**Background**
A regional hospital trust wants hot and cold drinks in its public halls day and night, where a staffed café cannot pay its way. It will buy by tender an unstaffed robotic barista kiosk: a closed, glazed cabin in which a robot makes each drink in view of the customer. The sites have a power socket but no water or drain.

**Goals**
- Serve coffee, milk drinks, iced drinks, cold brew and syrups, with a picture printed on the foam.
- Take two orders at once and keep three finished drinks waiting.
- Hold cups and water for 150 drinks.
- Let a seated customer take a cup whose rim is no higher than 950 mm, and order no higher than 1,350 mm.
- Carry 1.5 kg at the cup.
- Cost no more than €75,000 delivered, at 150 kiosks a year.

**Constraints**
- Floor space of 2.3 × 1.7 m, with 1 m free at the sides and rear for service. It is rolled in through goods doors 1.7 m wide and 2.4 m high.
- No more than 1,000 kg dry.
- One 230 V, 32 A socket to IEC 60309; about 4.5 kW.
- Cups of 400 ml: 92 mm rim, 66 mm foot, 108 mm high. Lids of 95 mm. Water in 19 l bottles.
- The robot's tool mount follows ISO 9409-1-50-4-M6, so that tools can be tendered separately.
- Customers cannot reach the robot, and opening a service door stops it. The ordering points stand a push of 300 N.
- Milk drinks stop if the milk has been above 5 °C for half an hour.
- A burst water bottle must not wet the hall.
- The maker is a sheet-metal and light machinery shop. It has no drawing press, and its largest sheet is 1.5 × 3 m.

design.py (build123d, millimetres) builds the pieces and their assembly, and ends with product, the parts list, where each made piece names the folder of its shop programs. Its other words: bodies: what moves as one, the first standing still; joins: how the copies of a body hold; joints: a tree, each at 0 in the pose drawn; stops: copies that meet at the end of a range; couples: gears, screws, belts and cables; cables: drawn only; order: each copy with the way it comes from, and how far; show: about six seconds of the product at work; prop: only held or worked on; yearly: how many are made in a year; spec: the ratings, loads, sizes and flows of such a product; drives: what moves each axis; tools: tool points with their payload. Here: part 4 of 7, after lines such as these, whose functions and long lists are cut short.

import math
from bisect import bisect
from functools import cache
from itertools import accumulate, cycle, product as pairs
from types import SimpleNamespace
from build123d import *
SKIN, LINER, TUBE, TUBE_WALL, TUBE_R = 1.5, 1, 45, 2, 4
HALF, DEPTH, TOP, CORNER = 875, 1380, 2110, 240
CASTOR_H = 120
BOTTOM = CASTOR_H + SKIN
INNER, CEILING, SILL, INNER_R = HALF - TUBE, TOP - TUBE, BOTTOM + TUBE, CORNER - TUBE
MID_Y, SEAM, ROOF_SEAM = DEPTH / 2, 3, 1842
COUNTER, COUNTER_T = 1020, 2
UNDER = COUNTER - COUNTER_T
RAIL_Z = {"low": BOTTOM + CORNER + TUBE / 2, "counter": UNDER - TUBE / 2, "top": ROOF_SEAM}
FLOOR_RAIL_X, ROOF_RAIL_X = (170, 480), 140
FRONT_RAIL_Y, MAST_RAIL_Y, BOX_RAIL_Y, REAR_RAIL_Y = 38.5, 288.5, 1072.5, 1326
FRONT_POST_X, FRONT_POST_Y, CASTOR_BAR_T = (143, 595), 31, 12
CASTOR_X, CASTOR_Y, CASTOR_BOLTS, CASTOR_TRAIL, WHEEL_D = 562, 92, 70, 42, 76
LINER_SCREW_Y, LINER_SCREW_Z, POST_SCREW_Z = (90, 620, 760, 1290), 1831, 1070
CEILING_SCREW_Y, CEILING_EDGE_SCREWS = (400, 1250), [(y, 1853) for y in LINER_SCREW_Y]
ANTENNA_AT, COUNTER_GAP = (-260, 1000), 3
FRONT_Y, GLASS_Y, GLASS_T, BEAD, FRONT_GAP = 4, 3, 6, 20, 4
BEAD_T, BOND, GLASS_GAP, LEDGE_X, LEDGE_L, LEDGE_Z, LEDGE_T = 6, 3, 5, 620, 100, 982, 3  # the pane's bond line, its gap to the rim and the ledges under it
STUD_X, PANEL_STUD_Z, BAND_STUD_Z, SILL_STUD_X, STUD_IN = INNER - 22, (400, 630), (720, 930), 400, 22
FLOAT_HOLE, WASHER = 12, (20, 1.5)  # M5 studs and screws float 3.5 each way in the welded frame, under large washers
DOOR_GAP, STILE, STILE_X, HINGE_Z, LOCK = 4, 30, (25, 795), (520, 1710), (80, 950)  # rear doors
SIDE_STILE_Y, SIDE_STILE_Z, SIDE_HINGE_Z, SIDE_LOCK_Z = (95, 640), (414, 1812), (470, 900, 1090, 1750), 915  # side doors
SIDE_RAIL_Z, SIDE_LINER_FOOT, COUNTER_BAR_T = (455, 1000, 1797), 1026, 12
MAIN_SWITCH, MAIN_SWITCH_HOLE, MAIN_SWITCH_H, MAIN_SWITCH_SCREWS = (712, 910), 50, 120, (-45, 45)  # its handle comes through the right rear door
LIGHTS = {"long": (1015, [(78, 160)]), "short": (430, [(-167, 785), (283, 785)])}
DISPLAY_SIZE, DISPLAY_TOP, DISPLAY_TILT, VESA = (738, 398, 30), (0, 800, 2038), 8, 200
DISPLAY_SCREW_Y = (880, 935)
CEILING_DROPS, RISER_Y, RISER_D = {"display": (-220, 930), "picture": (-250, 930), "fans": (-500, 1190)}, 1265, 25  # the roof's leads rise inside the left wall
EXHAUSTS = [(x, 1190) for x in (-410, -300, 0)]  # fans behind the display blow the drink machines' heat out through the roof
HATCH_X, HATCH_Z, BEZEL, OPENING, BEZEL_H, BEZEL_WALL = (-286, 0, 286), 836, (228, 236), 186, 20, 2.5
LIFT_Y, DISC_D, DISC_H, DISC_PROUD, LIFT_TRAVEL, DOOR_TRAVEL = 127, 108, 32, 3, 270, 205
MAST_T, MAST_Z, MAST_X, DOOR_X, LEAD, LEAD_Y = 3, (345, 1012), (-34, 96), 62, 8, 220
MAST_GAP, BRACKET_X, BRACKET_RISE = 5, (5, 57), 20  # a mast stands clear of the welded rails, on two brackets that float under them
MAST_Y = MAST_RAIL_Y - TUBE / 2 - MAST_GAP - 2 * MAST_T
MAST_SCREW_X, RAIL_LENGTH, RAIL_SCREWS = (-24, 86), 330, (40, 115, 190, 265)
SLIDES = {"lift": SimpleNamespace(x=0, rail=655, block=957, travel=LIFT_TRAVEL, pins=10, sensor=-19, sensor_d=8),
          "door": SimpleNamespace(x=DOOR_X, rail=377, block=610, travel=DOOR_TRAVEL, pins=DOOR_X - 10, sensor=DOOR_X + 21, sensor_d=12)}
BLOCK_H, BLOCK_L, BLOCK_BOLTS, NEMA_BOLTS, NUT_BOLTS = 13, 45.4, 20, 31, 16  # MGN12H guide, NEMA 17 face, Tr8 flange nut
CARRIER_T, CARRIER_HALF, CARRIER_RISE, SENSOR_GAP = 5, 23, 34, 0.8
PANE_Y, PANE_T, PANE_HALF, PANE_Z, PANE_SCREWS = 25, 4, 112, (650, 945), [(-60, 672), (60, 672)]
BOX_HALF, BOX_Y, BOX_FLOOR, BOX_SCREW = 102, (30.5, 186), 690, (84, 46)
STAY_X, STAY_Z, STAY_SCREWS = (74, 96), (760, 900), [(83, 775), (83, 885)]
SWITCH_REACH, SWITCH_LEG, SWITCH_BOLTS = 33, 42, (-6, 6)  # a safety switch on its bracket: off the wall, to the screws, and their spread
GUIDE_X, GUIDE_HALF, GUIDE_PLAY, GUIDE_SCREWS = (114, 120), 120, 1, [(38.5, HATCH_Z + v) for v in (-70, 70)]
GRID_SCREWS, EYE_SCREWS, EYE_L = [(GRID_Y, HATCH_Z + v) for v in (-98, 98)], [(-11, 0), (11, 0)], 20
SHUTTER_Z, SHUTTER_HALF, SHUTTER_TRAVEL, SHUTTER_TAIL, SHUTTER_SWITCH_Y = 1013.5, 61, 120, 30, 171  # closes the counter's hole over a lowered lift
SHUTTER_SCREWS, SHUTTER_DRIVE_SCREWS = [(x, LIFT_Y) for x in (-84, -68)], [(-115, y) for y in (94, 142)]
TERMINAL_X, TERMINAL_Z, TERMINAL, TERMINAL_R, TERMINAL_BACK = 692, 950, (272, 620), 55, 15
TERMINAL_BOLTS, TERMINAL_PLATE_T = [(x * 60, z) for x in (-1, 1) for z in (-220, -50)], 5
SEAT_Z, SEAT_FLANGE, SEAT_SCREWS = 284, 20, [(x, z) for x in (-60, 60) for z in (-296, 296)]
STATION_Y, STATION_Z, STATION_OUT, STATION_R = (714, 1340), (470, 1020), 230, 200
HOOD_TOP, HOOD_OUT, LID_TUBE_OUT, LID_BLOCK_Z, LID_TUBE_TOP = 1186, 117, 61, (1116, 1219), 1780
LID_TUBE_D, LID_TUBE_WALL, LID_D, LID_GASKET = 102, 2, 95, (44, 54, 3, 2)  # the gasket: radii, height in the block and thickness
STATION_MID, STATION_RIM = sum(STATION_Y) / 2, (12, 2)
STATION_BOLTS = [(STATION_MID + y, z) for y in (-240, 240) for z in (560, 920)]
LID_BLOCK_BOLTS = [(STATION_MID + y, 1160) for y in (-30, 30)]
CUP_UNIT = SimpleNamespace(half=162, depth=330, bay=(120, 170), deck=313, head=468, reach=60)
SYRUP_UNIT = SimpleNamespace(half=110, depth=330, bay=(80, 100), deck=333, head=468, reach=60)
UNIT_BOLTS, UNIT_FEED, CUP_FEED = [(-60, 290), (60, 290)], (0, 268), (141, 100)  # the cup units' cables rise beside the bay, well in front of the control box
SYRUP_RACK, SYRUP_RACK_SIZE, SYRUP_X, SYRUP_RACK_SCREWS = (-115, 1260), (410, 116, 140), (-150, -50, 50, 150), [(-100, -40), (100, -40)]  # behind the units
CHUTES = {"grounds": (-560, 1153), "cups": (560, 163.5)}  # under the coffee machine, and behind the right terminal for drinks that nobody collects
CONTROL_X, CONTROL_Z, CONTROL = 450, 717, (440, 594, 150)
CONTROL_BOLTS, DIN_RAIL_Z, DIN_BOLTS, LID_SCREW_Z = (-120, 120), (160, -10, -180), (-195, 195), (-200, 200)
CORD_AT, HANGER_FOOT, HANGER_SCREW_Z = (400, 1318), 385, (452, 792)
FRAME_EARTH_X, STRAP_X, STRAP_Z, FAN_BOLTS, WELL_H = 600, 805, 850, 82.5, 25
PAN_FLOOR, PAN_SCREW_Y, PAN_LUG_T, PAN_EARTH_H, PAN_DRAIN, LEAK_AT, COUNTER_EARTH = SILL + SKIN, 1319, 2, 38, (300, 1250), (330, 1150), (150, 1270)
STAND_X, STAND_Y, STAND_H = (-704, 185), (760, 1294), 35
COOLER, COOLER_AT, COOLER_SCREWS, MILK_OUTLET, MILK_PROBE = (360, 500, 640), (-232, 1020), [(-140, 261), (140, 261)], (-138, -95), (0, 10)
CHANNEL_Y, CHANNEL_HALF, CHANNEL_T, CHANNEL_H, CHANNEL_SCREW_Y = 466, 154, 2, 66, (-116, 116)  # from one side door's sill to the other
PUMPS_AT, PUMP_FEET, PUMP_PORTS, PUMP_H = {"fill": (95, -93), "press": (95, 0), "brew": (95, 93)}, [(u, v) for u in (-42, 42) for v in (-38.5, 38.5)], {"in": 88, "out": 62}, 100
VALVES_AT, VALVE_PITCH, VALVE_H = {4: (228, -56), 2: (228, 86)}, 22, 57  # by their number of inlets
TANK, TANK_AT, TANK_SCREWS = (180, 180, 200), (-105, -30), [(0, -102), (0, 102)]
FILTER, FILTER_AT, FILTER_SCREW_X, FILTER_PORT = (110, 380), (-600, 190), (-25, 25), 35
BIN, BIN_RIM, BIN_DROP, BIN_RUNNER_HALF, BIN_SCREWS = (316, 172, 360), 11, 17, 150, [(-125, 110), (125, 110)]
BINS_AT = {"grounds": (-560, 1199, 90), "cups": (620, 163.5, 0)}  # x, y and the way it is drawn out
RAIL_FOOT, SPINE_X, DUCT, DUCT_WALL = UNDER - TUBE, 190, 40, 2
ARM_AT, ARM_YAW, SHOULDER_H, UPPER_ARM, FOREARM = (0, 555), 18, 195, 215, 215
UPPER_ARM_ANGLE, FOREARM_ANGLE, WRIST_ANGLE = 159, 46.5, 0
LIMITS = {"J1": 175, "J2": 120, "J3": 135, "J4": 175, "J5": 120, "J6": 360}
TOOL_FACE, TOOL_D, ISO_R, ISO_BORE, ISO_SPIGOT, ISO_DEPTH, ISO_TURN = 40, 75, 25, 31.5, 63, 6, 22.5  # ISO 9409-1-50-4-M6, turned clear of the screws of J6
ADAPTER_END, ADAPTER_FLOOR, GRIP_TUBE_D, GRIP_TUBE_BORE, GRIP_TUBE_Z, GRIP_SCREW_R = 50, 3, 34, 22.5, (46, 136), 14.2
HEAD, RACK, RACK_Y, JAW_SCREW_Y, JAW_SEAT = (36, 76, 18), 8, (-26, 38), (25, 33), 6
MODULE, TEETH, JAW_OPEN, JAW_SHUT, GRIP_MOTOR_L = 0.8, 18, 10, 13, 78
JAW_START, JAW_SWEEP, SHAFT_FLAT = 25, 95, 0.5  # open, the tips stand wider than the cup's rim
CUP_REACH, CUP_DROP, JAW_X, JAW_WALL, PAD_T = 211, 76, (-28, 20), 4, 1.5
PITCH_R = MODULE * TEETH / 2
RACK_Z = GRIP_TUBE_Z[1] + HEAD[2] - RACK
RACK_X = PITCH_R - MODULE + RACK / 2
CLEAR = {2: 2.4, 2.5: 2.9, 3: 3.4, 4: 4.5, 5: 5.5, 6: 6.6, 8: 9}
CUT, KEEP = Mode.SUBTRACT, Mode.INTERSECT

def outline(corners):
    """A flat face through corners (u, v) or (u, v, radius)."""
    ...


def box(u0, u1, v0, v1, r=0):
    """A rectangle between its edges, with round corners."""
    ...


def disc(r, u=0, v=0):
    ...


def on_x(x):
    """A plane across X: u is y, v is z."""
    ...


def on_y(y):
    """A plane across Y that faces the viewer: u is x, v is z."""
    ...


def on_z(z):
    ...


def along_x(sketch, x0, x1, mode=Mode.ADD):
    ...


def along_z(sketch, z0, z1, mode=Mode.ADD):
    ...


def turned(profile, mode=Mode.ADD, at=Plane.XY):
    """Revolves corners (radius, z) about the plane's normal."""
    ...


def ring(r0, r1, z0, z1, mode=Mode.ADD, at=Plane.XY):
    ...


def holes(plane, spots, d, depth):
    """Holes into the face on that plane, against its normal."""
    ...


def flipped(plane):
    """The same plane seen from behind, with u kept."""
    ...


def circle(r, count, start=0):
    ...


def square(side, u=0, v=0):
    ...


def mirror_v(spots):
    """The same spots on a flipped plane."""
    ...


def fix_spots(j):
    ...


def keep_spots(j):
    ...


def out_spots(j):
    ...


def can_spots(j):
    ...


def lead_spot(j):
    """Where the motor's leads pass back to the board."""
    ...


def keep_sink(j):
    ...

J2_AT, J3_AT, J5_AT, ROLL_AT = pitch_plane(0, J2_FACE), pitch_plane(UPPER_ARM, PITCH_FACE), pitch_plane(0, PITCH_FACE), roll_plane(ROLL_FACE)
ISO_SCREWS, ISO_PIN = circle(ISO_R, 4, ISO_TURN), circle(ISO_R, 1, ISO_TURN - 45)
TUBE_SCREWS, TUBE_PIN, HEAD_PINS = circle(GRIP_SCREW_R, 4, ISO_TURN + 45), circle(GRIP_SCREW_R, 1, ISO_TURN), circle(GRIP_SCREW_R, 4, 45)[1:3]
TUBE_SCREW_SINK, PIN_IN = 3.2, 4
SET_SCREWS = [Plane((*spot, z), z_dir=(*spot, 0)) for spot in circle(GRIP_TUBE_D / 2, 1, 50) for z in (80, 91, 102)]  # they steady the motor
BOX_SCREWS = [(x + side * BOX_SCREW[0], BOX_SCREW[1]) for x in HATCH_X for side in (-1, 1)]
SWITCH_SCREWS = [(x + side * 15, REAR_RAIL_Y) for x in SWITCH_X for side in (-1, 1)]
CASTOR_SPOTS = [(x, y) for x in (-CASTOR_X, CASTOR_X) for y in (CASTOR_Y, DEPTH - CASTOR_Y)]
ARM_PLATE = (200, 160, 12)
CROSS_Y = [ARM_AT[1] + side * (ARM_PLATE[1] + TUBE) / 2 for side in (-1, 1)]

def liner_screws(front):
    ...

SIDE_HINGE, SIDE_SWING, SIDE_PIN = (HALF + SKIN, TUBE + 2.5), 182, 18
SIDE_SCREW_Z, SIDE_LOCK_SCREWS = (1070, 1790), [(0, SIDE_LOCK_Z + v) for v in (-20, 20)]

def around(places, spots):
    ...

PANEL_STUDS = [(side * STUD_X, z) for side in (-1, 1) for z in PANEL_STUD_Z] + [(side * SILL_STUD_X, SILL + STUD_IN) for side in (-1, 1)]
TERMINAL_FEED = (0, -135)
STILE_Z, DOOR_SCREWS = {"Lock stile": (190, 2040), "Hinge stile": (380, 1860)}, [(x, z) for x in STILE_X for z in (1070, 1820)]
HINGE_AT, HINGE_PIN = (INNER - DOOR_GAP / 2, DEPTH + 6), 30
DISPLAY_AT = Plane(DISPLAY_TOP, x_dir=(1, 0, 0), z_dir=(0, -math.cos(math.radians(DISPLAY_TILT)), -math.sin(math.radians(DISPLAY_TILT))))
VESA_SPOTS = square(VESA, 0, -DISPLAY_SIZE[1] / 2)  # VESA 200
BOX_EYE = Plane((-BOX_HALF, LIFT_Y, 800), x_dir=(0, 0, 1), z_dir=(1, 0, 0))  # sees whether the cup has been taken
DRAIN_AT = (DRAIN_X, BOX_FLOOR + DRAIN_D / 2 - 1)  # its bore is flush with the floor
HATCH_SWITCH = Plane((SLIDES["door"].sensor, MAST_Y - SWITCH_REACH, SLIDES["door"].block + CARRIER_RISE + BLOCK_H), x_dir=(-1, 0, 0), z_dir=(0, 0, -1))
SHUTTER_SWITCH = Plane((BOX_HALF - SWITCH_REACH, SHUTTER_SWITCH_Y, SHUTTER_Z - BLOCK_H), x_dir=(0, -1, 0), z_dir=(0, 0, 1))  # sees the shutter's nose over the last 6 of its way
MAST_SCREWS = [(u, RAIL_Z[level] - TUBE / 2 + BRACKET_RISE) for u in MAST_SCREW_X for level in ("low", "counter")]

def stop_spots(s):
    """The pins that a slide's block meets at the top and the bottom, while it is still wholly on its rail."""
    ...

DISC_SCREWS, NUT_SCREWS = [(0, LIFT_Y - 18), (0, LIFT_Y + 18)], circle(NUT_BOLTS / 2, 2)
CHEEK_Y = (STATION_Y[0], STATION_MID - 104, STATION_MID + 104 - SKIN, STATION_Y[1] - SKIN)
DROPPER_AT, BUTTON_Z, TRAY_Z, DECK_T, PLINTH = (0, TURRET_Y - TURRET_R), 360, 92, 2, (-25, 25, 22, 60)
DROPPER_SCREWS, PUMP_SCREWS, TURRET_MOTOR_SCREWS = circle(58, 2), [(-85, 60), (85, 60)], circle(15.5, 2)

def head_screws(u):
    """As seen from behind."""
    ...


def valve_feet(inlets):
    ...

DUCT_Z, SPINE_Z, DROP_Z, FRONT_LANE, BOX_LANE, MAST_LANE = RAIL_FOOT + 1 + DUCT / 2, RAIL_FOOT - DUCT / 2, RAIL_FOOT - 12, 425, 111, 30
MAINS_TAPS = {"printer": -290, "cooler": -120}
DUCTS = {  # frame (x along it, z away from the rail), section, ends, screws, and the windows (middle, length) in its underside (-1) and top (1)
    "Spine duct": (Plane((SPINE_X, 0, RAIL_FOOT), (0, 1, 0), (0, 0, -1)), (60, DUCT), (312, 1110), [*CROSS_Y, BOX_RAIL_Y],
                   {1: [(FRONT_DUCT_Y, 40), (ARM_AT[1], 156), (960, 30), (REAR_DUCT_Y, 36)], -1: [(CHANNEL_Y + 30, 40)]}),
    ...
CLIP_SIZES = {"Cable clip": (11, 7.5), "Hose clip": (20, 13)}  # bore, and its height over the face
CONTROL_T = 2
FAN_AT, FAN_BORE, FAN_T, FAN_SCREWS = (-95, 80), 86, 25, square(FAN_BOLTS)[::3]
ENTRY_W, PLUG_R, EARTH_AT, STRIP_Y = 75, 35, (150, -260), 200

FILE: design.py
@cache
def make_rail_unit(wide, high, deep):
    """The outside of a unit that clips on the 35 mm rail."""
    with BuildPart() as p:
        along_x(outline([(-high / 2, 4), (-16.5, 4), (-16.5, 6.5), (-17.5, 6.5), (-17.5, 7.5), (17.5, 7.5), (17.5, 6.5), (16.5, 6.5), (16.5, 4), (high / 2, 4), (high / 2, deep - 14), (high / 4, deep - 14),
                         (high / 4, deep), (-high / 4, deep), (-high / 4, deep - 14), (-high / 2, deep - 14)]), -wide / 2, wide / 2)
    return p.part


@cache
def make_fan():
    """Its frame and hub; blades and guard are not drawn"""
    with BuildPart() as p:
        along_z(box(-46, 46, -46, 46, 4) - disc(FAN_BORE / 2), 0, FAN_T)
        along_z(disc(18) + box(-44, 44, -2, 2) + box(-2, 2, -44, 44), FAN_T - 7, FAN_T)
        holes(on_z(FAN_T), square(FAN_BOLTS), CLEAR[4], FAN_T)
    return p.part


@cache
def make_stop_button():
    with BuildPart() as p:
        turned([(0, -40), (11, -40), (11, 0), (15, 0), (15, 10), (9, 10), (9, 18), (20, 18), (20, 28, 6), (0, 30)])
    return p.part


@cache
def make_cord_gland():
    """M25 x 1.5; its dome nut squeezes the cord."""
    with BuildPart() as p:
        turned([(6.5, -10), (12.5, -10), (12.5, 0), (13, 5), (14, 8), (14, 26, 5), (6.5, 26)])
        along_z(outline(circle(30 / math.sqrt(3), 6)) - disc(6.5), 0, 5)
    return p.part


@cache
def make_ring_nut(d, across):
    """Draws a lock, button or gland up to its panel, or locks a sensor."""
    with BuildPart() as p:
        along_z(outline(circle(across / math.sqrt(3), 6)) - disc(d / 2), 0, 4)
    return p.part


@cache
def make_earth_lug():
    with BuildPart() as p:
        along_z(disc(4.5) + box(0, 8, -2.5, 2.5) - disc(2.15), 0, 0.8)
        along_x(disc(2.4, 0, 2.4), 7, 16)
    return p.part


@cache
def make_lock_washer():
    with BuildPart() as p:
        ring(2.15, 4, 0, 0.5)
    return p.part


@cache
def make_large_washer():
    with BuildPart() as p:
        ring(2.65, WASHER[0] / 2, 0, WASHER[1])
    return p.part


@cache
def make_terminal_strip():
    with BuildPart() as p:
        along_z(box(-20, 20, -10, 10, 2), 0, 24)
    return p.part


@cache
def make_grommet(d, t):
    r = d / 2
    with BuildPart() as p:
        turned([(r - 3, 2), (r + 3, 2), (r + 3, 0), (r, 0), (r, -t), (r + 0.7, -t), (r, -t - 2), (r - 3, -t - 2)])
    return p.part


@cache
def make_mains_plug():
    """IEC 60309, 32 A, two poles and earth."""
    with BuildPart() as p:
        turned([(0, 0), (14, 0), (17, 30), (30, 55), (PLUG_R, 60), (PLUG_R, 115), (28.5, 115), (28.5, 160), (26, 160), (26, 120), (0, 120)])
    return p.part


@cache
def make_door_switch():
    with BuildPart() as p:
        along_z(box(-24, 24, -12, 21, 3), -13, 0)
        holes(on_z(0), [(-15, 0), (15, 0)], CLEAR[4], 13)
    return p.part


@cache
def make_door_magnet():
    """On the door's skin, 3 from its switch."""
    with BuildPart() as p:
        along_z(box(-24, 24, REAR_RAIL_Y + 24, DEPTH - SKIN), -13, 0)
    return p.part


# ======================================================================== Rivet nuts
# Tubes and thin sheets take their screws in knurled rivet nuts, set after coating. They are drawn flush and threaded through, without the fold behind the wall
RIVET_NUT = {4: (6, 8), 5: (7, 9.5)}  # thread: across, and length as set
BELOW, LID_SCREWS = flipped(on_z(-TUBE / 2)), [(v, CONTROL[2] - 12) for v in LID_SCREW_Z]
DIN_SCREWS, LINER_SEATS = [(u, v) for u in DIN_BOLTS for v in DIN_RAIL_Z], [(0, z) for x, z in DOOR_SCREWS[:2]]
BIN_PLACES = {name: Pos(x, y, RAIL_FOOT) * Rot(0, 0, turn) for name, (x, y, turn) in BINS_AT.items()}


def runner_seats(rail_y):
    """The screws of the bins' runners in the underside of one rail."""
    spots = [(at * Pos(u, side * v)).position for at in BIN_PLACES.values() for u, v in BIN_SCREWS for side in (-1, 1)]
    return [(s.X, rail_y - s.Y) for s in spots if abs(s.Y - rail_y) < TUBE / 2]


def duct_seats(name, way):
    return [(x, way * (DUCT_Z - RAIL_Z["counter"])) for x in DUCTS[name][3]]


BRACKET_SEATS = (5, BELOW, [(x + u, 0) for x in HATCH_X for u in BRACKET_X])
RIVET_SEATS = {  # thread, the face from which they are set, and their spots on it
    "Top rail": [(4, on_x(TUBE / 2), [(y, LINER_SCREW_Z - ROOF_SEAM) for y in LINER_SCREW_Y] + [(y, z - ROOF_SEAM) for y, z in CEILING_EDGE_SCREWS])],
    "Roof rail": [(4, BELOW, [(0, -y) for y in CEILING_SCREW_Y + DISPLAY_SCREW_Y])],
    "Upper post": [(4, on_x(TUBE / 2), [(y, POST_SCREW_Z) for y in (-12, 12)])],
    "Lock post": [(4, on_x(TUBE / 2), SIDE_LOCK_SCREWS)],
    "Sill rail": [(5, on_z(TUBE / 2), [(0, CHANNEL_Y + v) for v in CHANNEL_SCREW_Y])],
    "Pan rail": [(5, on_z(TUBE / 2), [(0, PAN_SCREW_Y)])],
    "Cross rail": [(4, BELOW, [(SPINE_X, 0)])],
    "Front rail": [(5, BELOW, [(x, FRONT_RAIL_Y - y) for x, y in BOX_SCREWS]), (4, BELOW, [(-STRAP_X, 0), (STRAP_X, 0)] + runner_seats(FRONT_RAIL_Y))],
    "Mast rail": [BRACKET_SEATS, (4, BELOW, [(FILTER_AT[0] + u, 0) for u in FILTER_SCREW_X] + runner_seats(MAST_RAIL_Y)), (4, flipped(on_y(TUBE / 2)), duct_seats("Front duct", -1))],
    "Low mast rail": [BRACKET_SEATS],
    "Box rail": [(4, flipped(on_y(TUBE / 2)), [(CONTROL_X + u, 0) for u in CONTROL_BOLTS] + duct_seats("Mains duct", -1)), (4, on_y(-TUBE / 2), duct_seats("Rear duct", 1)),
                 (4, BELOW, [(SPINE_X, 0)] + runner_seats(BOX_RAIL_Y))],
    "Box hanger": [(4, flipped(on_y(STILE / 2)), [(0, -z) for z in HANGER_SCREW_Z])],
    "Rear rail": [(4, BELOW, [(x, 0) for x, y in SWITCH_SCREWS] + [(x, 0) for x in (-STRAP_X, FRAME_EARTH_X, STRAP_X)] + [(MAIN_SWITCH[0] + u, 0) for u in MAIN_SWITCH_SCREWS] + runner_seats(REAR_RAIL_Y))],
    "Lock stile": [(4, on_y(-STILE / 2), LINER_SEATS)],
    "Hinge stile": [(4, on_y(-STILE / 2), LINER_SEATS + [(0, STRAP_Z)])],
    "Side stile": [(4, flipped(on_x(-STILE / 2)), [(0, -z) for z in (*SIDE_SCREW_Z, SIDE_LOCK_Z)])],
    "Box stay": [(4, flipped(on_y(MAST_Y)), mirror_v(STAY_SCREWS))],
    "Syrup rack": [(4, flipped(on_z(0)), mirror_v(SYRUP_RACK_SCREWS))],
    "Store stand": [(4, on_z(STAND_H), around([COOLER_AT], COOLER_SCREWS))],
    "Drawer channel": [(4, on_z(CHANNEL_T), around(PUMPS_AT.values(), PUMP_FEET) + around([TANK_AT], TANK_SCREWS) + [s for n, at in VALVES_AT.items() for s in around([at], valve_feet(n))])],
    "Ceiling": [(4, flipped(on_z(CEILING - SKIN)), [(x + u, v - y) for x, y in EXHAUSTS for u, v in FAN_SCREWS])],
    "Station back": [(4, flipped(on_x(0)), mirror_v(STATION_BOLTS))],
    "Terminal back": [(5, flipped(on_y(0)), mirror_v(TERMINAL_BOLTS))],
    "Terminal seat": [(4, flipped(on_y(-3)), mirror_v(SEAT_SCREWS))],
    "Cup unit foot": [(4, flipped(on_z(0)), mirror_v(UNIT_BOLTS))],
    "Syrup unit foot": [(4, flipped(on_z(0)), mirror_v(UNIT_BOLTS))],
    "Cup unit deck": [(4, flipped(on_y(CUP_UNIT.depth - SKIN)), head_screws(CUP_UNIT))],
    "Syrup unit deck": [(4, flipped(on_y(SYRUP_UNIT.depth - SKIN)), head_screws(SYRUP_UNIT)), (4, on_z(SYRUP_UNIT.deck + DECK_T), PUMP_SCREWS)],

    "Control box": [(4, on_z(CONTROL_T), DIN_SCREWS), (4, on_x(CONTROL[0] / 2), LID_SCREWS), (4, flipped(on_x(-CONTROL[0] / 2)), mirror_v(LID_SCREWS)),
                    (4, on_x(CONTROL_T - CONTROL[0] / 2), [(FAN_AT[0] + v, FAN_AT[1] + w) for v, w in FAN_SCREWS])]}


def rivet_holes(piece):
    for d, face, spots in RIVET_SEATS.get(piece, ()):
        holes(face, spots, RIVET_NUT[d][0], 3)


@cache
def make_rivet_nut(d):
    across, length = RIVET_NUT[d]
    with BuildPart() as p:
        turned([(d / 2, 0), (across / 2, 0), (across / 2, 0.4 - length), (across / 2 - 0.4, -length), (d / 2, -length)])
    return p.part


# ======================================================================== Standard fasteners
# Socket screws are class 12.9 in the arm and A2-70 elsewhere; all that turn or shake are set with medium thread locker
HEADS = {"ISO4762": {2: (3.8, 2, 1.5), 2.5: (4.5, 2.5, 2), 3: (5.5, 3, 2.5), 4: (7, 4, 3), 5: (8.5, 5, 4), 6: (10, 6, 5), 8: (13, 8, 6)},
         "ISO7380": {3: (5.7, 1.65, 2), 4: (7.6, 2.2, 2.5), 6: (10.5, 3.3, 4)}, "TAPPING": {2.9: (5.5, 2.4, 2), 3.9: (7.5, 3, 2.5)}}


@cache
def make_fastener(name):
    """A screw, set screw, stud or dowel by its standard name."""
    kind, size = name.split()
    d, length = (float(v) for v in size.lstrip("M").split("x"))
    with BuildPart() as p:
        if kind in HEADS:
            wide, high, key = HEADS[kind][d]
            crown = [(wide / 2, high * 0.9), (wide * 0.45, high)] if kind == "ISO4762" else [(wide / 2, high * 0.2), (wide * 0.28, high)]
            turned([(0, -length), (d / 2, -length), (d / 2, 0), (wide / 2, 0), *crown, (0, high)])
            along_z(outline(circle(key / math.sqrt(3), 6)), high * 0.45, high, CUT)
        else:
            ring(0, d / 2, *((-length, 0) if kind == "ISO4026" else (0, length)))
    return p.part


@cache
def make_nut(d):
    across, high = {4: (7, 3.2), 5: (8, 4.7)}[d]
    with BuildPart() as p:
        along_z(outline(circle(across / math.sqrt(3), 6)) - disc(d / 2), 0, high)
    return p.part


# ======================================================================== Where each copy sits, on which body, and in what order
PLACES, BODIES, JOINS, ORDER, JOINTS, COUPLES, DRIVES, STOPS = {}, {"cabin": []}, [], [], [], [], [], []
X, Y, Z = Vector(1, 0, 0), Vector(0, 1, 0), Vector(0, 0, 1)
HOME = Location()


def xyz(v):
    return [round(c, 4) + 0.0 for c in Vector(v)]


def point(at, *p):
    return (at * Pos(*p)).position


def way_of(at, *v):
    return point(at, *(v or (0, 0, 1))) - at.position


def book(piece, at, on="cabin"):
    """Notes one copy of a piece, and gives its name."""
    PLACES.setdefault(piece, []).append(at)
    BODIES.setdefault(on, []).append(name := f"{piece}-{len(PLACES[piece])}")
    return name


def put(steps, names, *moves):
    """One step: the moves lead from the copies' place outward."""
    step = {"put": names}
    if len(moves) == 1:
        step.update({"from": xyz(moves[0].normalized()), "travel": round(moves[0].length, 1)})
    elif moves:
        step["path"] = [xyz(m) for m in moves]
    steps.append(step)


def fit(steps, piece, at, *moves, on="cabin", **joins):
    """Books one copy, puts it in, and joins it: weld=[copies], glue=copy and so on."""
    put(steps, [name := book(piece, at, on)], *moves)
    for kind, others in joins.items():
        JOINS.extend([name, other, kind] for other in ([others] if isinstance(others, str) else others))
    return name


def screws(steps, name, at, spots, on="cabin", way=()):
    """Screws whose heads bear on the plane z = 0 of the frame; way leads on from their holes to the outside."""
    at = at.location if isinstance(at, Plane) else at
    put(steps, [book("Screw " + name, at * Pos(*s), on) for s in spots], way_of(at) * (float(name.split("x")[1]) + 2), *way)


def wall_screws(steps, side, x, spots, name="ISO7380 M4x10", on="cabin"):
    """Screws at spots (y, z) that go outward into a side wall, from a face x off the middle."""
    screws(steps, name, Plane((side * x, 0, 0), x_dir=Y, z_dir=X * -side), mirror_v(spots) if side > 0 else spots, on)


def rivet_nuts(steps, *hosts, on="cabin"):
    """Sets those that the copies have seats for."""
    for host in hosts:
        piece, number = host.rsplit("-", 1)
        for d, face, spots in RIVET_SEATS.get(piece, ()):
            at = PLACES[piece][int(number) - 1] * face.location
            put(steps, names := [book(f"Rivet nut M{d}", at * Pos(*s), on) for s in spots], way_of(at) * 11)
            JOINS.extend([name, host, "crimp"] for name in names)


def fit_earth(steps, at, on="cabin", way=()):
    """A ring terminal on a toothed washer, on a face that is masked in coating; gives where its wire ends."""
    for name, w in (("Lock washer", 0), ("Earth lug", 0.5)):
        fit(steps, name, at * Pos(0, 0, w), way_of(at) * 20, *way, on=on)
    screws(steps, "ISO7380 M4x8", at * Pos(0, 0, 1.3), [(0, 0)], on, way)
    return point(at, 16, 0, 2.9)


def fit_through(steps, piece, nut, at, on="cabin"):
    """A unit that goes through a panel from the front, and its nut from behind."""
    fit(steps, piece, at, way_of(at) * 50, on=on)
    fit(steps, nut, at * Pos(0, 0, -SKIN) * OVER, way_of(at) * -45, on=on)


def fit_eye(steps, at, *moves):
    """A photo sensor behind a sheet, and its screws from the side that it looks at."""
    fit(steps, "Photo sensor", at * Pos(0, 0, -SKIN), *(moves or [way_of(at) * -25]))
    screws(steps, "ISO7380 M3x6", at, EYE_SCREWS)


def fit_washers(steps, at, spots):
    """Large washers on the plane z = 0 of the frame; gives the frame on top of them."""
    put(steps, [book("Large washer", at * Pos(*s)) for s in spots], way_of(at) * 15)
    return at * Pos(0, 0, WASHER[1])


def fit_floating(steps, at, spots, length=16, way=()):
    """M5 screws on large washers, over holes that let the piece be set before they are tightened."""
    screws(steps, f"ISO4762 M5x{length}", fit_washers(steps, at, spots), spots, way=way)


def clips(name, kind, host, normal, along, *spots, steps=ORDER, on="cabin", way=()):
    """A row of clips on one face; CLIPS keeps the middles of their bores."""
    put(steps, names := [book(kind, facing(s, normal, along), on) for s in spots], normal * 12, *way)
    JOINS.extend([clip, host, "glue"] for clip in names)
    CLIPS[name] = [Vector(s) + normal * CLIP_SIZES[kind][1] for s in spots]


def in_wall(side, x, t):
    """The place of a piece of the side walls that lies from x to x + t on the right, or as far out on the left."""
    return Pos(x if side > 0 else -x - t, 0, 0)


def turned_over(side, z):
    """Takes a piece of the right side, which is even about the height z, to the left."""
    return Pos(0, 0, z) * Rot(0, 90 - 90 * side, 0) * Pos(0, 0, -z)


def group(steps, name, inner, *moves):
    steps.append({"group": name, "steps": inner})
    put(steps, ["@" + name], *moves)


def joint(name, kind, on, moves, at, axis, **more):
    JOINTS.append({"name": name, "type": kind, "on": on, "moves": moves, "at": xyz(at), "axis": xyz(axis), **more})


def facing(origin, normal, x_dir=None):
    return Plane(origin, x_dir=x_dir, z_dir=normal).location


OVER = Rot(180, 0, 0)
EARTHS, CLIPS, HANDS = {}, {}, {1: "Right", -1: "Left"}
FROM_FRONT, FROM_REAR = Y * -(DEPTH + 100), Y * (DEPTH + 100)
UNDER_RAILS = Z * -130, FROM_REAR


# ---- The welded body: MIG fillets on the frame, stitch welds on the skins
def weld_body():
    left = Pos(0, TUBE) * Rot(0, 0, 180)
    front, rails = {1: fit(ORDER, "Half hoop", HOME)}, {}
    front[-1] = fit(ORDER, "Half hoop", left, X * -60, weld=front[1])
    for side in (-1, 1):
        x = side * (INNER + TUBE / 2)
        rails[side, "low"] = fit(ORDER, "Sill rail", Pos(x, 0, RAIL_Z["low"]), Y * 60, weld=front[side])
        rails[side, "counter"] = fit(ORDER, "Counter bar", in_wall(side, INNER, COUNTER_BAR_T), Y * 60, weld=front[side])
        rails[side, "top"] = fit(ORDER, "Top rail", Pos(x, 0, RAIL_Z["top"]) * Rot(0, 90 + 90 * side, 0), Y * 60, weld=front[side])
        rails[side, "roof"] = fit(ORDER, "Roof rail", Pos(side * ROOF_RAIL_X, 0, TOP - TUBE / 2), Y * 60, weld=front[side])
        rails[side, "castor"] = fit(ORDER, "Castor bar", Pos(side * CASTOR_X, 0, BOTTOM), Y * 60, weld=front[side])
        for x in FLOOR_RAIL_X:
            rails[side, x] = fit(ORDER, "Pan rail" if side > 0 else "Long rail", Pos(side * x, 0, BOTTOM + TUBE / 2), Y * 60, weld=front[side])
    rear = {side: fit(ORDER, "Half hoop", Pos(0, DEPTH - TUBE) * at, Y * 60, weld=[r for key, r in rails.items() if key[0] == side and key[1] != "counter"]) for side, at in ((1, HOME), (-1, left))}
    JOINS.append([rear[1], rear[-1], "weld"])
    hoops = [*front.values(), *rear.values()]
    posts = {}
    for side in (-1, 1):
        at = Pos(side * (INNER + TUBE / 2), MID_Y) * Rot(0, 0, 90 + 90 * side)
        lower = fit(ORDER, "Lock post", at, X * side * 60, weld=[rails[side, "low"], rails[side, "counter"]])
        posts[side] = [lower, fit(ORDER, "Upper post", at, X * side * 60, weld=[lower, rails[side, "top"]])]
        rails[side, "rear"] = fit(ORDER, "Counter rail", Pos(at.position.X, 0, RAIL_Z["counter"]), X * side * 60, weld=[lower, rear[side]])
    sills, bars, backs = [[rails[side, key] for side in (-1, 1)] for key in ("low", "counter", "rear")]
    cross = [fit(ORDER, name, Pos(0, y, RAIL_Z[level]), FROM_FRONT, weld=ends)
             for name, y, level, ends in (("Rear rail", REAR_RAIL_Y, "counter", hoops[2:]), ("Box rail", BOX_RAIL_Y, "counter", backs), ("Cross rail", CROSS_Y[1], "counter", bars),
                                          ("Cross rail", CROSS_Y[0], "counter", bars), ("Mast rail", MAST_RAIL_Y, "counter", bars), ("Low mast rail", MAST_RAIL_Y, "low", sills),
                                          ("Front rail", FRONT_RAIL_Y, "counter", hoops[:2]))]
    ledges = {side: fit(ORDER, "Pane ledge", Pos(side * LEDGE_X, 0, LEDGE_Z), Y * -40, weld=cross[-1]) for side in (-1, 1)}
    fit(ORDER, "Arm plate", Pos(*ARM_AT, UNDER - ARM_PLATE[2]), Z * 1200, weld=cross[2:4])
    hangers, face = [], BOX_RAIL_Y + TUBE / 2
    for u in CONTROL_BOLTS:
        hangers.append(fit(ORDER, "Box hanger", Pos(CONTROL_X + u, face - STILE / 2), Z * -20, FROM_REAR, weld=cross[1]))
        fit(ORDER, "Panel tab", facing((CONTROL_X + u, face, CONTROL_Z - CONTROL[1] / 2), -Z, Y), FROM_REAR, weld=hangers[-1])
    fit(ORDER, "Sill stop", HOME, Y * 60, weld=hoops[2:])
    hinges = {}
    for side, hand in HANDS.items():
        hinges[side, "side"] = [fit(ORDER, hand + " side hinge frame leaf", Pos(side * SIDE_HINGE[0], SIDE_HINGE[1], z), X * side * 60, weld=front[side]) for z in SIDE_HINGE_Z]
        hinges[side, "rear"] = [fit(ORDER, hand + " hinge frame leaf", Pos(side * HINGE_AT[0], HINGE_AT[1], z), Y * 60, weld=rear[side]) for z in HINGE_Z]
    for side in (-1, 1):
        for x in FRONT_POST_X:
            fit(ORDER, "Front post", Pos(side * x, FRONT_POST_Y), Y * -60, weld=[front[side], cross[-1]])
        fit(ORDER, "Terminal plate", Pos(0, FRONT_Y + SKIN + TERMINAL_PLATE_T / 2) * Rot(0, 0, 90 - 90 * side), Y * -40, weld=front[side])
    for x, z in PANEL_STUDS:
        inward = Z if z < BOTTOM + CORNER else X * -math.copysign(1, x)
        fit(ORDER, "Panel tab", facing(Vector(x, FRONT_Y + SKIN, z) - inward * STUD_IN, Y, inward), Y * -40, weld=front[math.copysign(1, x)])
    bead = fit(ORDER, "Glazing bead", HOME, Y * -60, weld=hoops[:2])
    fit(ORDER, "Belly skin", HOME, Z * -300, weld=hoops)
    fit(ORDER, "Roof skin", HOME, Z * 300, weld=hoops)
    for side in (-1, 1):
        fit(ORDER, "Station panel" if side > 0 else "Side panel", in_wall(side, HALF, SKIN), X * side * 40, weld=[rails[side, "low"], rails[side, "top"], posts[side][1], rear[side]])
    rivet_nuts(ORDER, *rails.values(), *cross, *posts[-1], *posts[1], *hangers)  # the body is powder-coated first; nothing is welded to it afterwards
    return SimpleNamespace(front=front, rear=rear, posts=posts, floor=[rails[side, x] for side in (-1, 1) for x in FLOOR_RAIL_X], cross=cross, bead=bead, hinges=hinges,
                           ledges=ledges, risers={"counter": rails[-1, "rear"], "top": rails[-1, "top"]})


def fit_castors():
    for k, (x, y) in enumerate(CASTOR_SPOTS, 1):
        at, fork, wheel = Pos(x, y), f"castor {k}", f"wheel {k}"
        axle = point(at, 0, -CASTOR_TRAIL, WHEEL_D / 2)
        put(ORDER, [book("Castor plate", at), book("Castor fork", at, fork), book("Castor wheel", facing(axle, X), wheel)], Z * -40)
        for side in (-1, 1):
            screws(ORDER, "ISO4762 M8x16", Pos(x, y, CASTOR_H - 6) * OVER, square(CASTOR_BOLTS)[1 + side:3 + side], way=[X * side * 40])
        joint(fork, "hinge", "cabin", fork, point(at, 0, 0, CASTOR_H - 24), Z)
        joint(wheel, "hinge", fork, wheel, axle, X)


def fit_station():
    at, steps = Pos(HALF + SKIN, 0, 0), []
    back = fit(steps, "Station back", at)
    wrap = fit(steps, "Station wrap", at, X * 60, weld=back)
    for end, rim, side in ((STATION_Y[0] + STATION_RIM[1], STATION_Y[0], -1), (STATION_Y[1] - STATION_RIM[1] - SKIN, STATION_Y[1] - STATION_RIM[1], 1)):
        fit(steps, "Station end", at * Pos(0, end), Y * side * 30, weld=[wrap, back])
        fit(steps, "Station rim", at * Pos(0, rim), Y * side * 30, weld=wrap)
    cheeks = [fit(steps, "Pocket cheek", at * Pos(0, y), Z * 200, weld=[wrap, back]) for y in CHEEK_Y]
    fit(steps, "Pocket hood", at, Z * 200, weld=cheeks)
    rivet_nuts(steps, back)
    group(ORDER, "station", steps, X * 60)
    inside = Plane((HALF, 0, 0), x_dir=Y, z_dir=-X)
    screws(ORDER, "ISO7380 M4x10", inside, mirror_v(STATION_BOLTS))
    axis, steps = at * Pos(LID_TUBE_OUT, STATION_MID), []
    block, gasket_at = fit(steps, "Lid dispenser", at * Pos(0, STATION_MID)), axis * Pos(0, 0, LID_BLOCK_Z[0] + LID_GASKET[2])
    gasket = fit(steps, "Lid gasket", gasket_at, Z * -15, snap=block)
    group(ORDER, "lid dispenser", steps, Z * 150)
    screws(ORDER, "TAPPING 3.9x16", inside, mirror_v(LID_BLOCK_BOLTS))
    fit(ORDER, "Lid", gasket_at * Pos(0, 0, LID_GASKET[3]), Z * 110, X * 100, rests=gasket)
    tube = fit(ORDER, "Lid tube", axis * Pos(0, 0, LID_BLOCK_Z[1] - 20), Z * 30, X * 100, glue=block)
    fit(ORDER, "Tube cap", axis * Pos(0, 0, LID_TUBE_TOP), Z * 20, X * 100, rests=tube)


def fit_hatch_switch(steps, at, t, *moves):
    """A safety switch on its bracket, screwed on from behind a wall of that thickness."""
    inner = []
    bracket = fit(inner, "Switch bracket", at)
    fit(inner, "Hatch switch", at, way_of(at) * -20)
    fit(inner, "Hatch switch nut", at * Pos(0, 0, -MAST_T) * OVER, way_of(at) * -20)
    group(steps, bracket.lower(), inner, *moves)
    screws(steps, "ISO7380 M4x8", at * flipped(on_y(SWITCH_REACH + t)).location, [(u, SWITCH_LEG) for u in SWITCH_BOLTS])


def fit_hatch_drives():
    """Mast and box make one unit through the stay. It is set by a plug gauge in the counter's hole, whatever the welded rails do, before its floating screws are tightened."""
    for k, x in enumerate(HATCH_X, 1):
        at, steps = Pos(x, 0, 0), []
        mast = fit(steps, "Mast", at)
        seats = [at * Pos(0, 0, RAIL_Z[level] - TUBE / 2) for level in ("low", "counter")]
        for under in seats:
            fit(steps, "Mast bracket", under, Y * 30)
        fit_floating(steps, at * on_y(MAST_Y).location, MAST_SCREWS, 8)
        for kind, s in SLIDES.items():
            slide, spindle, top = f"{kind} {k}", f"{kind} screw {k}", s.block + CARRIER_RISE
            put(steps, [book("Guide rail", at * Pos(s.x, MAST_Y, s.rail)), block := book("Guide block", at * Pos(s.x, MAST_Y, s.block), slide)], Y * -80)
            screws(steps, "ISO4762 M3x8", at * on_y(MAST_Y - 3.5).location, [(s.x, s.rail + z) for z in RAIL_SCREWS])
            if kind == "lift":
                fit(steps, "Home sensor", sensor := at * on_y(MAST_Y).location * Pos(s.sensor, s.block), Y * 20)
                fit(steps, "Sensor nut", sensor * Pos(0, 0, -MAST_T) * OVER, Y * 20)
            for end, spot in zip((0, -s.travel), stop_spots(s)):
                pin = fit(steps, "Dowel 6x12", at * on_y(MAST_Y + MAST_T).location * Pos(*spot), Y * -15, press=mast)
                STOPS.append({"joint": slide, "at": end, "between": [block, pin]})
            fit(steps, kind.capitalize() + " carrier", at, Y * -240, on=slide)
            screws(steps, "ISO4762 M3x8", at * on_y(MAST_Y - BLOCK_H - CARRIER_T).location, square(BLOCK_BOLTS, s.x, s.block), slide)
            fit(steps, "Top bush", at * Pos(s.x, LEAD_Y, MAST_Z[1]), Z * 10, press=mast)
            foot = at * Pos(s.x, LEAD_Y, MAST_Z[0])
            motor, screw, nut = book("Stepper", foot), book("Lead screw", foot, spindle), book("Lead nut", at * Pos(s.x, LEAD_Y, top - CARRIER_T), slide)
            put(steps, [motor, screw, nut], Z * -700)
            screws(steps, "ISO4762 M3x6", foot * Pos(0, 0, MAST_T), square(NEMA_BOLTS))
            screws(steps, "ISO4762 M3x8", at * Pos(s.x, LEAD_Y, top - CARRIER_T - 3.5) * OVER, NUT_SCREWS, slide)
            joint(slide, "slide", "cabin", slide, point(at, s.x, MAST_Y - 6, s.block), Z, range=[-s.travel, 0])
            joint(spindle, "hinge", "cabin", spindle, foot.position, Z)
            COUPLES.append({"follows": spindle, "drive": slide, "ratio": -360 / LEAD, "between": [screw, nut], "unit": True})
            DRIVES.append({"joint": slide, "by": [motor, screw], "brake": True, **({"rated": 50, "peak": 100, "speed": 80} if kind == "lift" else {"rated": 30, "peak": 60, "speed": 100})})
        fit_hatch_switch(steps, at * HATCH_SWITCH.location, MAST_T, X * 40)
        clips(("mast", k), "Cable clip", mast, Y, Z, *[(x + MAST_LANE, MAST_Y + MAST_T, z) for z in (900, 760, 480)], steps=steps)
        if x == 0:
            clips("drain", "Hose clip", mast, Y, X, (x - 20, MAST_Y + MAST_T, 590), steps=steps)
        group(ORDER, f"mast {k}", steps, Z * -60, Y * -340)
        for under in seats:
            fit_floating(ORDER, under * Pos(0, MAST_RAIL_Y, -MAST_T) * OVER, [(u, 0) for u in BRACKET_X])
        steps = []
        fit(steps, "Pickup floor", at, Y * -180, weld=(case := fit(steps, "Pickup box", at)))
        fit(steps, "Drain spout", at * facing((DRAIN_AT[0], BOX_Y[1] + SKIN, DRAIN_AT[1]), Y), Y * 30, weld=case)
        rivet_nuts(steps, fit(steps, "Box stay", at, Y * 30, weld=case))
        fit_eye(steps, at * BOX_EYE.location)
        for side, grid in ((1, "Light grid"), (-1, "Light grid sender")):
            wall = at * turned_over(side, HATCH_Z)
            fit(steps, "Door guide", wall, X * side * 30)
            screws(steps, "ISO7380 M3x8", wall * flipped(on_x(BOX_HALF)).location, mirror_v(GUIDE_SCREWS))
            fit(steps, grid, wall, Y * -30)
            screws(steps, "ISO4762 M3x10", wall * on_x(GUIDE_X[1]).location, GRID_SCREWS)
            clips(("box", k, side), "Cable clip", case, X * side, Y, (x + side * (BOX_HALF + SKIN), LIFT_Y - 9, DROP_Z), steps=steps)
        group(ORDER, f"pickup box {k}", steps, Y * -300)
        screws(ORDER, "ISO7380 M4x10", at * flipped(on_y(MAST_Y + MAST_T)).location, mirror_v(STAY_SCREWS))
        flanges = Pos(0, 0, RAIL_FOOT - SKIN) * OVER
        fit_floating(ORDER, flanges, mirror_v(BOX_SCREWS[2 * k - 2:2 * k]))
        fit_hatch_switch(ORDER, at * SHUTTER_SWITCH.location, SKIN, Z * 100, FROM_FRONT)
        steps, shutter, aside = [], f"shutter {k}", at * Pos(-SHUTTER_TRAVEL, 0)
        put(steps, pair := [book("Shutter drive", at), book("Shutter carriage", aside, shutter)])
        fit(steps, "Shutter", aside, Z * 20, on=shutter)
        screws(steps, "ISO7380 M3x8", aside * Pos(0, 0, SHUTTER_Z + SKIN), SHUTTER_SCREWS, shutter)
        group(ORDER, shutter, steps, Z * 100, FROM_FRONT)
        screws(ORDER, "ISO7380 M4x10", at * flanges, mirror_v(SHUTTER_DRIVE_SCREWS), way=(Z * -30, FROM_REAR))
        joint(shutter, "slide", "cabin", shutter, point(aside, *SHUTTER_SCREWS[0], SHUTTER_Z - 20), X, range=[0, SHUTTER_TRAVEL], after={f"lift {k}": -LIFT_TRAVEL})
        STOPS.extend({"joint": shutter, "at": end, "between": pair[::-1]} for end in (0, SHUTTER_TRAVEL))
        DRIVES.append({"joint": shutter, "by": pair, "rated": 15, "peak": 25, "speed": 80})


def fit_duct(name, move):
    frame, (wide, high), ends, fixings, windows = DUCTS[name]
    fit(ORDER, name, frame.location, move, FROM_REAR)
    screws(ORDER, "ISO7380 M4x10", frame.offset(DUCT_WALL), [(u, 0) for u in fixings], way=[frame.z_dir * high])


def fit_cable_ways(body):
    rear, box_rail, second, first, mast = body.cross[:5]
    for name, rise in (("Spine duct", -20), ("Front duct", 80), ("Rear duct", 80)):
        fit_duct(name, Z * rise)
    for level, rail in body.risers.items():
        fit(ORDER, "Riser sleeve", Pos(-INNER - TUBE / 2, RISER_Y, RAIL_Z[level] - TUBE / 2) * OVER, Z * -55, X * 60, snap=rail)
    (front, back), face, low, high = CROSS_Y, TUBE / 2, RAIL_FOOT + 16, UNDER - 12
    clips("wall", "Hose clip", "Side panel-1", X, Z, *[(-HALF, RISER_Y, z) for z in (1280, 1560)])
    clips("roof", "Hose clip", "Roof skin-1", -Z, X, *[(x, RISER_Y, TOP) for x in (-600, -290)], way=UNDER_RAILS)
    clips("display", "Hose clip", "Roof skin-1", -Z, Y, (-235, 1090, TOP), way=UNDER_RAILS)
    clips("printer", "Cable clip", box_rail, -Z, Y, (MAINS_TAPS["printer"], BOX_RAIL_Y, RAIL_FOOT))
    clips("printer turn", "Cable clip", first, -Z, Y, (MAINS_TAPS["printer"], front, RAIL_FOOT))
    clips("printer mains", "Cable clip", first, -Y, X, *[(x, front - face, high) for x in (-460, -700)], way=UNDER_RAILS)
    clips("printer data", "Cable clip", mast, Y, X, (-660, MAST_RAIL_Y + face, DUCT_Z), way=UNDER_RAILS)
    clips("stop", "Cable clip", body.risers["counter"], X, Y, (-INNER, 880, DUCT_Z), way=UNDER_RAILS)
    clips("to filter", "Hose clip", first, -Y, X, *[(x, front - face, low) for x in (80, -170, -420)], way=UNDER_RAILS)
    clips("to ice", "Hose clip", second, -Y, X, *[(x, back - face, low) for x in (-530, -250, 0, 290, 610)], way=UNDER_RAILS)
    clips("ice drain", "Cable clip", second, Y, X, *[(620 - 262 * k, back + face, high - 5.5 * k) for k in range(5)], way=UNDER_RAILS)  # falls 1 in 50
    for side in (-1, 1):
        clips(("lock", side), "Cable clip", first, Y, X, *[(x, front + face, low) for x in ((450, 720) if side > 0 else (-130, -420, -720))], way=UNDER_RAILS)
        clips(("suction", side), "Hose clip", second, -Z, X, *[(x, back, RAIL_FOOT) for x in ((740, 510, 290) if side > 0 else (-740, -500, -220, 60))])
        clips(("terminal", side), "Hose clip", f"Front post-{3 + side}", Y, X, (side * FRONT_POST_X[1], FRONT_POST_Y + STILE / 2, TERMINAL_Z + TERMINAL_FEED[1]))
        clips(("loop", side), "Cable clip", rear, -Z, Y, (side * (STRAP_X - 25), REAR_RAIL_Y - 8, RAIL_FOOT))


def fit_interior(body):
    fit_through(ORDER, "Antenna", "Antenna nut", Pos(*ANTENNA_AT, TOP + SKIN))
    counter = fit(ORDER, "Counter", HOME, FROM_FRONT, glue=body.cross[:5] + body.cross[6:])  # bedded in adhesive sealant
    for side in (-1, 1):
        for name in ("Door surround", "Wall liner"):
            fit(ORDER, name, in_wall(side, INNER - LINER, LINER), X * -side * 80, FROM_FRONT)
        wall_screws(ORDER, side, INNER - LINER, liner_screws(True) + liner_screws(False))
    ceiling = fit(ORDER, "Ceiling", HOME, FROM_REAR)
    for side in (-1, 1):
        wall_screws(ORDER, side, INNER - SKIN, CEILING_EDGE_SCREWS)
    under = Pos(0, 0, CEILING - SKIN)
    screws(ORDER, "ISO7380 M4x10", under * OVER, [(side * ROOF_RAIL_X, -y) for side in (-1, 1) for y in CEILING_SCREW_Y])
    rivet_nuts(ORDER, ceiling)
    for spot in CEILING_DROPS.values():
        fit(ORDER, "Ceiling grommet", under * Pos(*spot) * OVER, Z * -15, snap=ceiling)
    clips("printer span", "Cable clip", counter, -Z, Y, (MAINS_TAPS["printer"], 800, UNDER), way=UNDER_RAILS)
    for spot in CHUTES.values():
        fit(ORDER, "Chute ring", Pos(*spot, COUNTER), Z * 60, glue=counter)
    for spot in EXHAUSTS:
        fit(ORDER, "Fan", at := under * Pos(*spot) * OVER, Z * -30)
        screws(ORDER, "ISO4762 M4x35", at * Pos(0, 0, FAN_T), FAN_SCREWS)
    fit(ORDER, "Display bracket", HOME, Z * -40, FROM_FRONT)
    screws(ORDER, "ISO7380 M4x12", under * Pos(0, 0, -3) * OVER, [(side * ROOF_RAIL_X, -y) for side in (-1, 1) for y in DISPLAY_SCREW_Y])
    put(ORDER, [book("Display", DISPLAY_AT.location), book("Display panel", DISPLAY_AT.location)], FROM_FRONT)
    screws(ORDER, "ISO7380 M6x12", flipped(DISPLAY_AT.offset(-DISPLAY_SIZE[2] - 3)), mirror_v(VESA_SPOTS))
    for kind, (length, spots) in LIGHTS.items():
        for x, y in spots:
            fit(ORDER, kind.capitalize() + " light strip", under * Pos(x, y), Z * -20, glue=ceiling)
    for k, x in enumerate(HATCH_X, 1):
        top = SLIDES["lift"].block + CARRIER_RISE
        disc_name = fit(ORDER, "Lift disc", Pos(x, LIFT_Y, top), Z * 60, FROM_FRONT, on=f"lift {k}")
        screws(ORDER, "ISO4762 M4x16", Pos(x, 0, top - CARRIER_T) * OVER, mirror_v(DISC_SCREWS), f"lift {k}", (Z * -50, FROM_FRONT))
        fit(ORDER, "Hatch door", Pos(x, 0, 0), Z * -240, Y * -60, on=f"door {k}")
        screws(ORDER, "ISO7380 M4x8", Pos(x, 0, 0) * on_y(PANE_Y).location, PANE_SCREWS, f"door {k}")
        fit(ORDER, "Cup", Pos(x, LIFT_Y, top + DISC_H - DISC_PROUD), Z * 20, FROM_FRONT, on=f"lift {k}", rests=disc_name)
    return counter


# ---- The arm, joint by joint from the base
ARM_BASE = Pos(*ARM_AT, COUNTER)
ARM_PLANE = ARM_BASE * Rot(0, 0, ARM_YAW) * Pos(0, 0, SHOULDER_H) * Plane.XZ.location
LINK = {"shoulder": ARM_PLANE * Rot(0, 0, 90), "upper arm": ARM_PLANE * Rot(0, 0, UPPER_ARM_ANGLE)}
LINK["elbow"] = LINK["upper arm"] * Pos(UPPER_ARM, 0, 0) * Rot(0, 0, FOREARM_ANGLE - UPPER_ARM_ANGLE)
LINK["forearm"] = LINK["elbow"] * Pos(FOREARM, 0, 0)
LINK["wrist"] = LINK["forearm"] * Rot(0, 0, WRIST_ANGLE - FOREARM_ANGLE)
TOOL = LINK["wrist"] * ROLL_AT.location
# Rated and peak N m, and degrees a second: the motor's torque x (ratio + 1) x 0.7, or less where the reducer or the driver's current limit says so
# The reducers bear 51 and 8.9 N m on average; with a full cup of 0.5 kg, J2 and J5 stay under the 31 and 5 N m on which their life is reckoned
RATINGS = {"J1": (42, 70, 120), "J2": (42, 70, 120), "J3": (25, 54, 150), "J4": (8, 11, 180), "J5": (8, 11, 180), "J6": (5, 11, 180)}
POSE = {"J1": ARM_YAW + 90, "J2": UPPER_ARM_ANGLE - 90, "J3": FOREARM_ANGLE - UPPER_ARM_ANGLE, "J4": 0, "J5": WRIST_ANGLE - FOREARM_ANGLE, "J6": 0}
CARTRIDGES = {}

def fit_cartridge(steps, name, j, fixed, out, case, moved, barrel):
    """Builds a cartridge aside and screws it into its barrel. fixed and out are its frame as clocked to the two links, case and moved their bodies."""
    n, rotor, front, inner = f" {j.size}", name + " rotor", way_of(fixed), []
    housing = fit(inner, "Motor housing" + n, fixed, on=case)

    def bearing(z):
        rings = [book("Ball bearing outer" + n, fixed * Pos(0, 0, z), case), book("Ball bearing inner" + n, fixed * Pos(0, 0, z), rotor)]
        put(inner, rings, front * -45)
        return rings

    first = bearing(j.back - 6)
    stator = fit(inner, "Stator" + n, fixed, front * -30, on=case, glue=housing)
    shaft = fit(inner, "Rotor shaft" + n, fixed, front * -70, on=rotor, press=first[1])
    fit(inner, "Tube bush" + n, fixed, front * -10, on=rotor, press=shaft)
    magnet = fit(inner, "Rotor magnet" + n, fixed, front * -50, on=rotor, glue=shaft)
    second = bearing(j.can_end - 3.5)
    JOINS.extend([[first[0], housing, "glue"], [second[1], shaft, "press"]])
    fit(inner, "Wave washer" + n, fixed, front * -25, on=case)
    plate = fit(inner, "End plate" + n, fixed, front * -25, on=case)
    fit(inner, "Lead sleeve", fixed * Pos(*lead_spot(j), j.brake_z), front * -10, on=case, glue=plate)
    put(inner, [book("Brake" + n, fixed, case), brake := book("Brake disc" + n, fixed, rotor)], front * -20)
    cam, spline = book("Wave generator" + n, fixed, rotor), book("Circular spline" + n, out, moved)
    put(inner, [book("Flexspline" + n, fixed, case), book("Output bearing outer" + n, fixed, case), book("Output bearing inner" + n, out, moved), spline, cam], front * 30)
    JOINS.extend([[brake, shaft, "press"], [cam, shaft, "press"]])
    screws(inner, {17: "ISO4762 M3x20", 11: "ISO4762 M2.5x16"}[j.size], fixed * Pos(0, 0, j.ring - keep_sink(j)), keep_spots(j), case)
    tube = fit(inner, "Cable tube" + n, out, front * 90, on=moved)
    flange = fit(inner, "Output flange" + n, out, front * 12, on=moved, glue=tube)
    fit(inner, "Dowel", out * Pos(*j.dowel, -5), front * 12, on=moved, press=flange)
    fit(inner, "Motor encoder ring" + n, fixed, front * -10, on=rotor, glue=shaft)
    fit(inner, "Output encoder ring" + n, out, front * -10, on=moved, glue=tube)
    fit(inner, "Board spacer" + n, fixed, front * -10, on=case)
    fit(inner, "Driver board" + n, fixed * Pos(0, 0, j.board_z) * OVER, front * -10, on=case)
    screws(inner, f"ISO4762 M{j.fix_d}x30", fixed * Pos(0, 0, j.board_z - 1.6) * OVER, can_spots(j), case)
    group(steps, name, inner, front * 100)
    screws(steps, f"ISO4762 M{j.fix_d}x{ {17: 30, 11: 25}[j.size]}", fixed * Pos(0, 0, j.ring), fix_spots(j), case)
    fit(steps, "Lip seal" + n, fixed, front * 12, on=case, press=barrel)
    on, moves, axis = (moved, case, -front) if name == "J1" else (case, moved, front)
    joint(name, "hinge", on, moves, point(fixed, 0, 0, j.ring - j.bearing_t / 2), axis, range=[-LIMITS[name] - POSE[name], LIMITS[name] - POSE[name]])
    joint(rotor, "hinge", case, rotor, point(fixed, 0, 0, j.stator_z), front)
    COUPLES.append({"follows": rotor, "drive": name, "ratio": j.ratio + 1, "between": [cam, spline], "unit": True})
    DRIVES.append({"joint": name, "by": [stator, magnet], **dict(zip(("rated", "peak", "speed"), RATINGS[name])), "brake": True})
    CARTRIDGES[name] = SimpleNamespace(j=j, at=fixed, case=case, moved=moved)


def fit_link(steps, piece, at, j, out, on, floor=None, screw=None):
    """Sets a link on an output flange and screws it to the reducer."""
    name = fit(steps, piece, at, way_of(out) * 30, on=on)
    screws(steps, screw or {17: "ISO4762 M4x25", 11: "ISO4762 M3x20"}[j.size], out * Pos(0, 0, floor or j.floor), out_spots(j), on)
    return name


def fit_cover(steps, piece, link, z, spots, way):
    at = LINK[link]
    fit(steps, piece, at, way_of(at) * way * 60, on=link)
    screws(steps, "ISO4762 M2.5x8", at * Pos(0, 0, z + 3 * way) * (HOME if way > 0 else OVER), spots, link)


def fit_gripper(steps):
    along, up, across, (z0, z1) = way_of(TOOL), way_of(TOOL, 1, 0, 0), way_of(TOOL, 0, 1, 0), GRIP_TUBE_Z
    inner, pinned = [], []
    fit(inner, "Gripper head", TOOL, on="tool")
    put(inner, [motor := book("Gripper motor", TOOL, "tool"), shaft := book("Gripper motor shaft", TOOL, "pinion")], along * -25)
    screws(inner, "ISO4762 M2x8", TOOL * Pos(0, 0, z1 + 4), circle(8.5, 2, 90), "tool")
    tube = fit(pinned, "Gripper tube", TOOL, on="tool")
    for spots, z, way in ((HEAD_PINS, z1, 1), (TUBE_PIN, z0, -1)):
        for spot in spots:
            fit(pinned, "Dowel 2x8", TOOL * Pos(*spot, z - PIN_IN), along * way * 10, on="tool", press=tube)
    group(inner, "gripper tube", pinned, along * -70)
    screws(inner, "ISO4762 M3x10", TOOL * Pos(0, 0, z1 + 4), circle(GRIP_SCREW_R, 2, 90), "tool")
    for at in SET_SCREWS:
        put(inner, [book("Set screw M3x6", TOOL * at.location, "tool")], way_of(TOOL * at.location) * 10)
    adapter = fit(inner, "Gripper adapter", TOOL, along * -20, on="tool")
    screws(inner, "ISO4762 M3x10", TOOL * Pos(0, 0, TOOL_FACE + TUBE_SCREW_SINK) * OVER, mirror_v(TUBE_SCREWS), "tool")
    fit(inner, "Adapter grommet", TOOL * Pos(0, 0, TOOL_FACE) * OVER, along * -15, on="tool", snap=adapter)
    fit(inner, "Dowel 6x12", TOOL * Pos(*ISO_PIN[0], TOOL_FACE - 7), along * -15, on="tool", press=adapter)
    pinion = fit(inner, "Pinion", TOOL, along * 20, on="pinion")
    put(inner, [book("Set screw M2.5x3", TOOL * facing((5 - SHAFT_FLAT, 0, RACK_Z - 3), X), "pinion")], up * 20)
    racks = {1: fit(inner, "Rack", TOOL, along * 15, on="front jaw"), -1: fit(inner, "Rack", TOOL * Rot(0, 0, 180), along * 15, on="rear jaw")}
    fit(inner, "Rack cover", TOOL, along * 10, on="tool")
    screws(inner, "ISO7380 M3x8", TOOL * Pos(0, 0, z1 + HEAD[2] + 2), circle(28, 2, 90), "tool")
    joint("grip", "hinge", "tool", "pinion", point(TOOL, 0, 0, z1), along, range=[-round(math.degrees(JAW_SHUT / PITCH_R)), round(math.degrees(JAW_OPEN / PITCH_R))])
    DRIVES.append({"joint": "grip", "by": [motor, shaft], "rated": 0.6, "peak": 0.6, "speed": 210, "brake": True})
    for side, slide in ((1, "front jaw"), (-1, "rear jaw")):
        jaw = fit(inner, slide.capitalize(), TOOL, along * 100, on=slide)
        screws(inner, "ISO4762 M2.5x12", TOOL * Pos(0, 0, RACK_Z + RACK + JAW_SEAT), [(side * RACK_X, side * y) for y in JAW_SCREW_Y], slide, [along * 110])
        fit(inner, "Jaw pad", TOOL * Pos(0, 0, CUP_REACH) * Rot(90 - 90 * side, 0, 0) * Pos(0, 0, -CUP_REACH), across * -side * 10, up * 60, on=slide, glue=jaw)
        joint(slide, "slide", "tool", slide, point(TOOL, side * RACK_X, 0, RACK_Z + RACK / 2), across * side)
        COUPLES.append({"follows": slide, "drive": "grip", "ratio": math.radians(PITCH_R), "between": [racks[side], pinion]})
    group(steps, "gripper", inner, along * 30)
    for spot in ISO_SCREWS:
        screws(steps, "ISO7380 M6x12", TOOL * Pos(0, 0, TOOL_FACE + ADAPTER_FLOOR), [spot], "tool", [along * 10, way_of(TOOL, *spot, 0)])
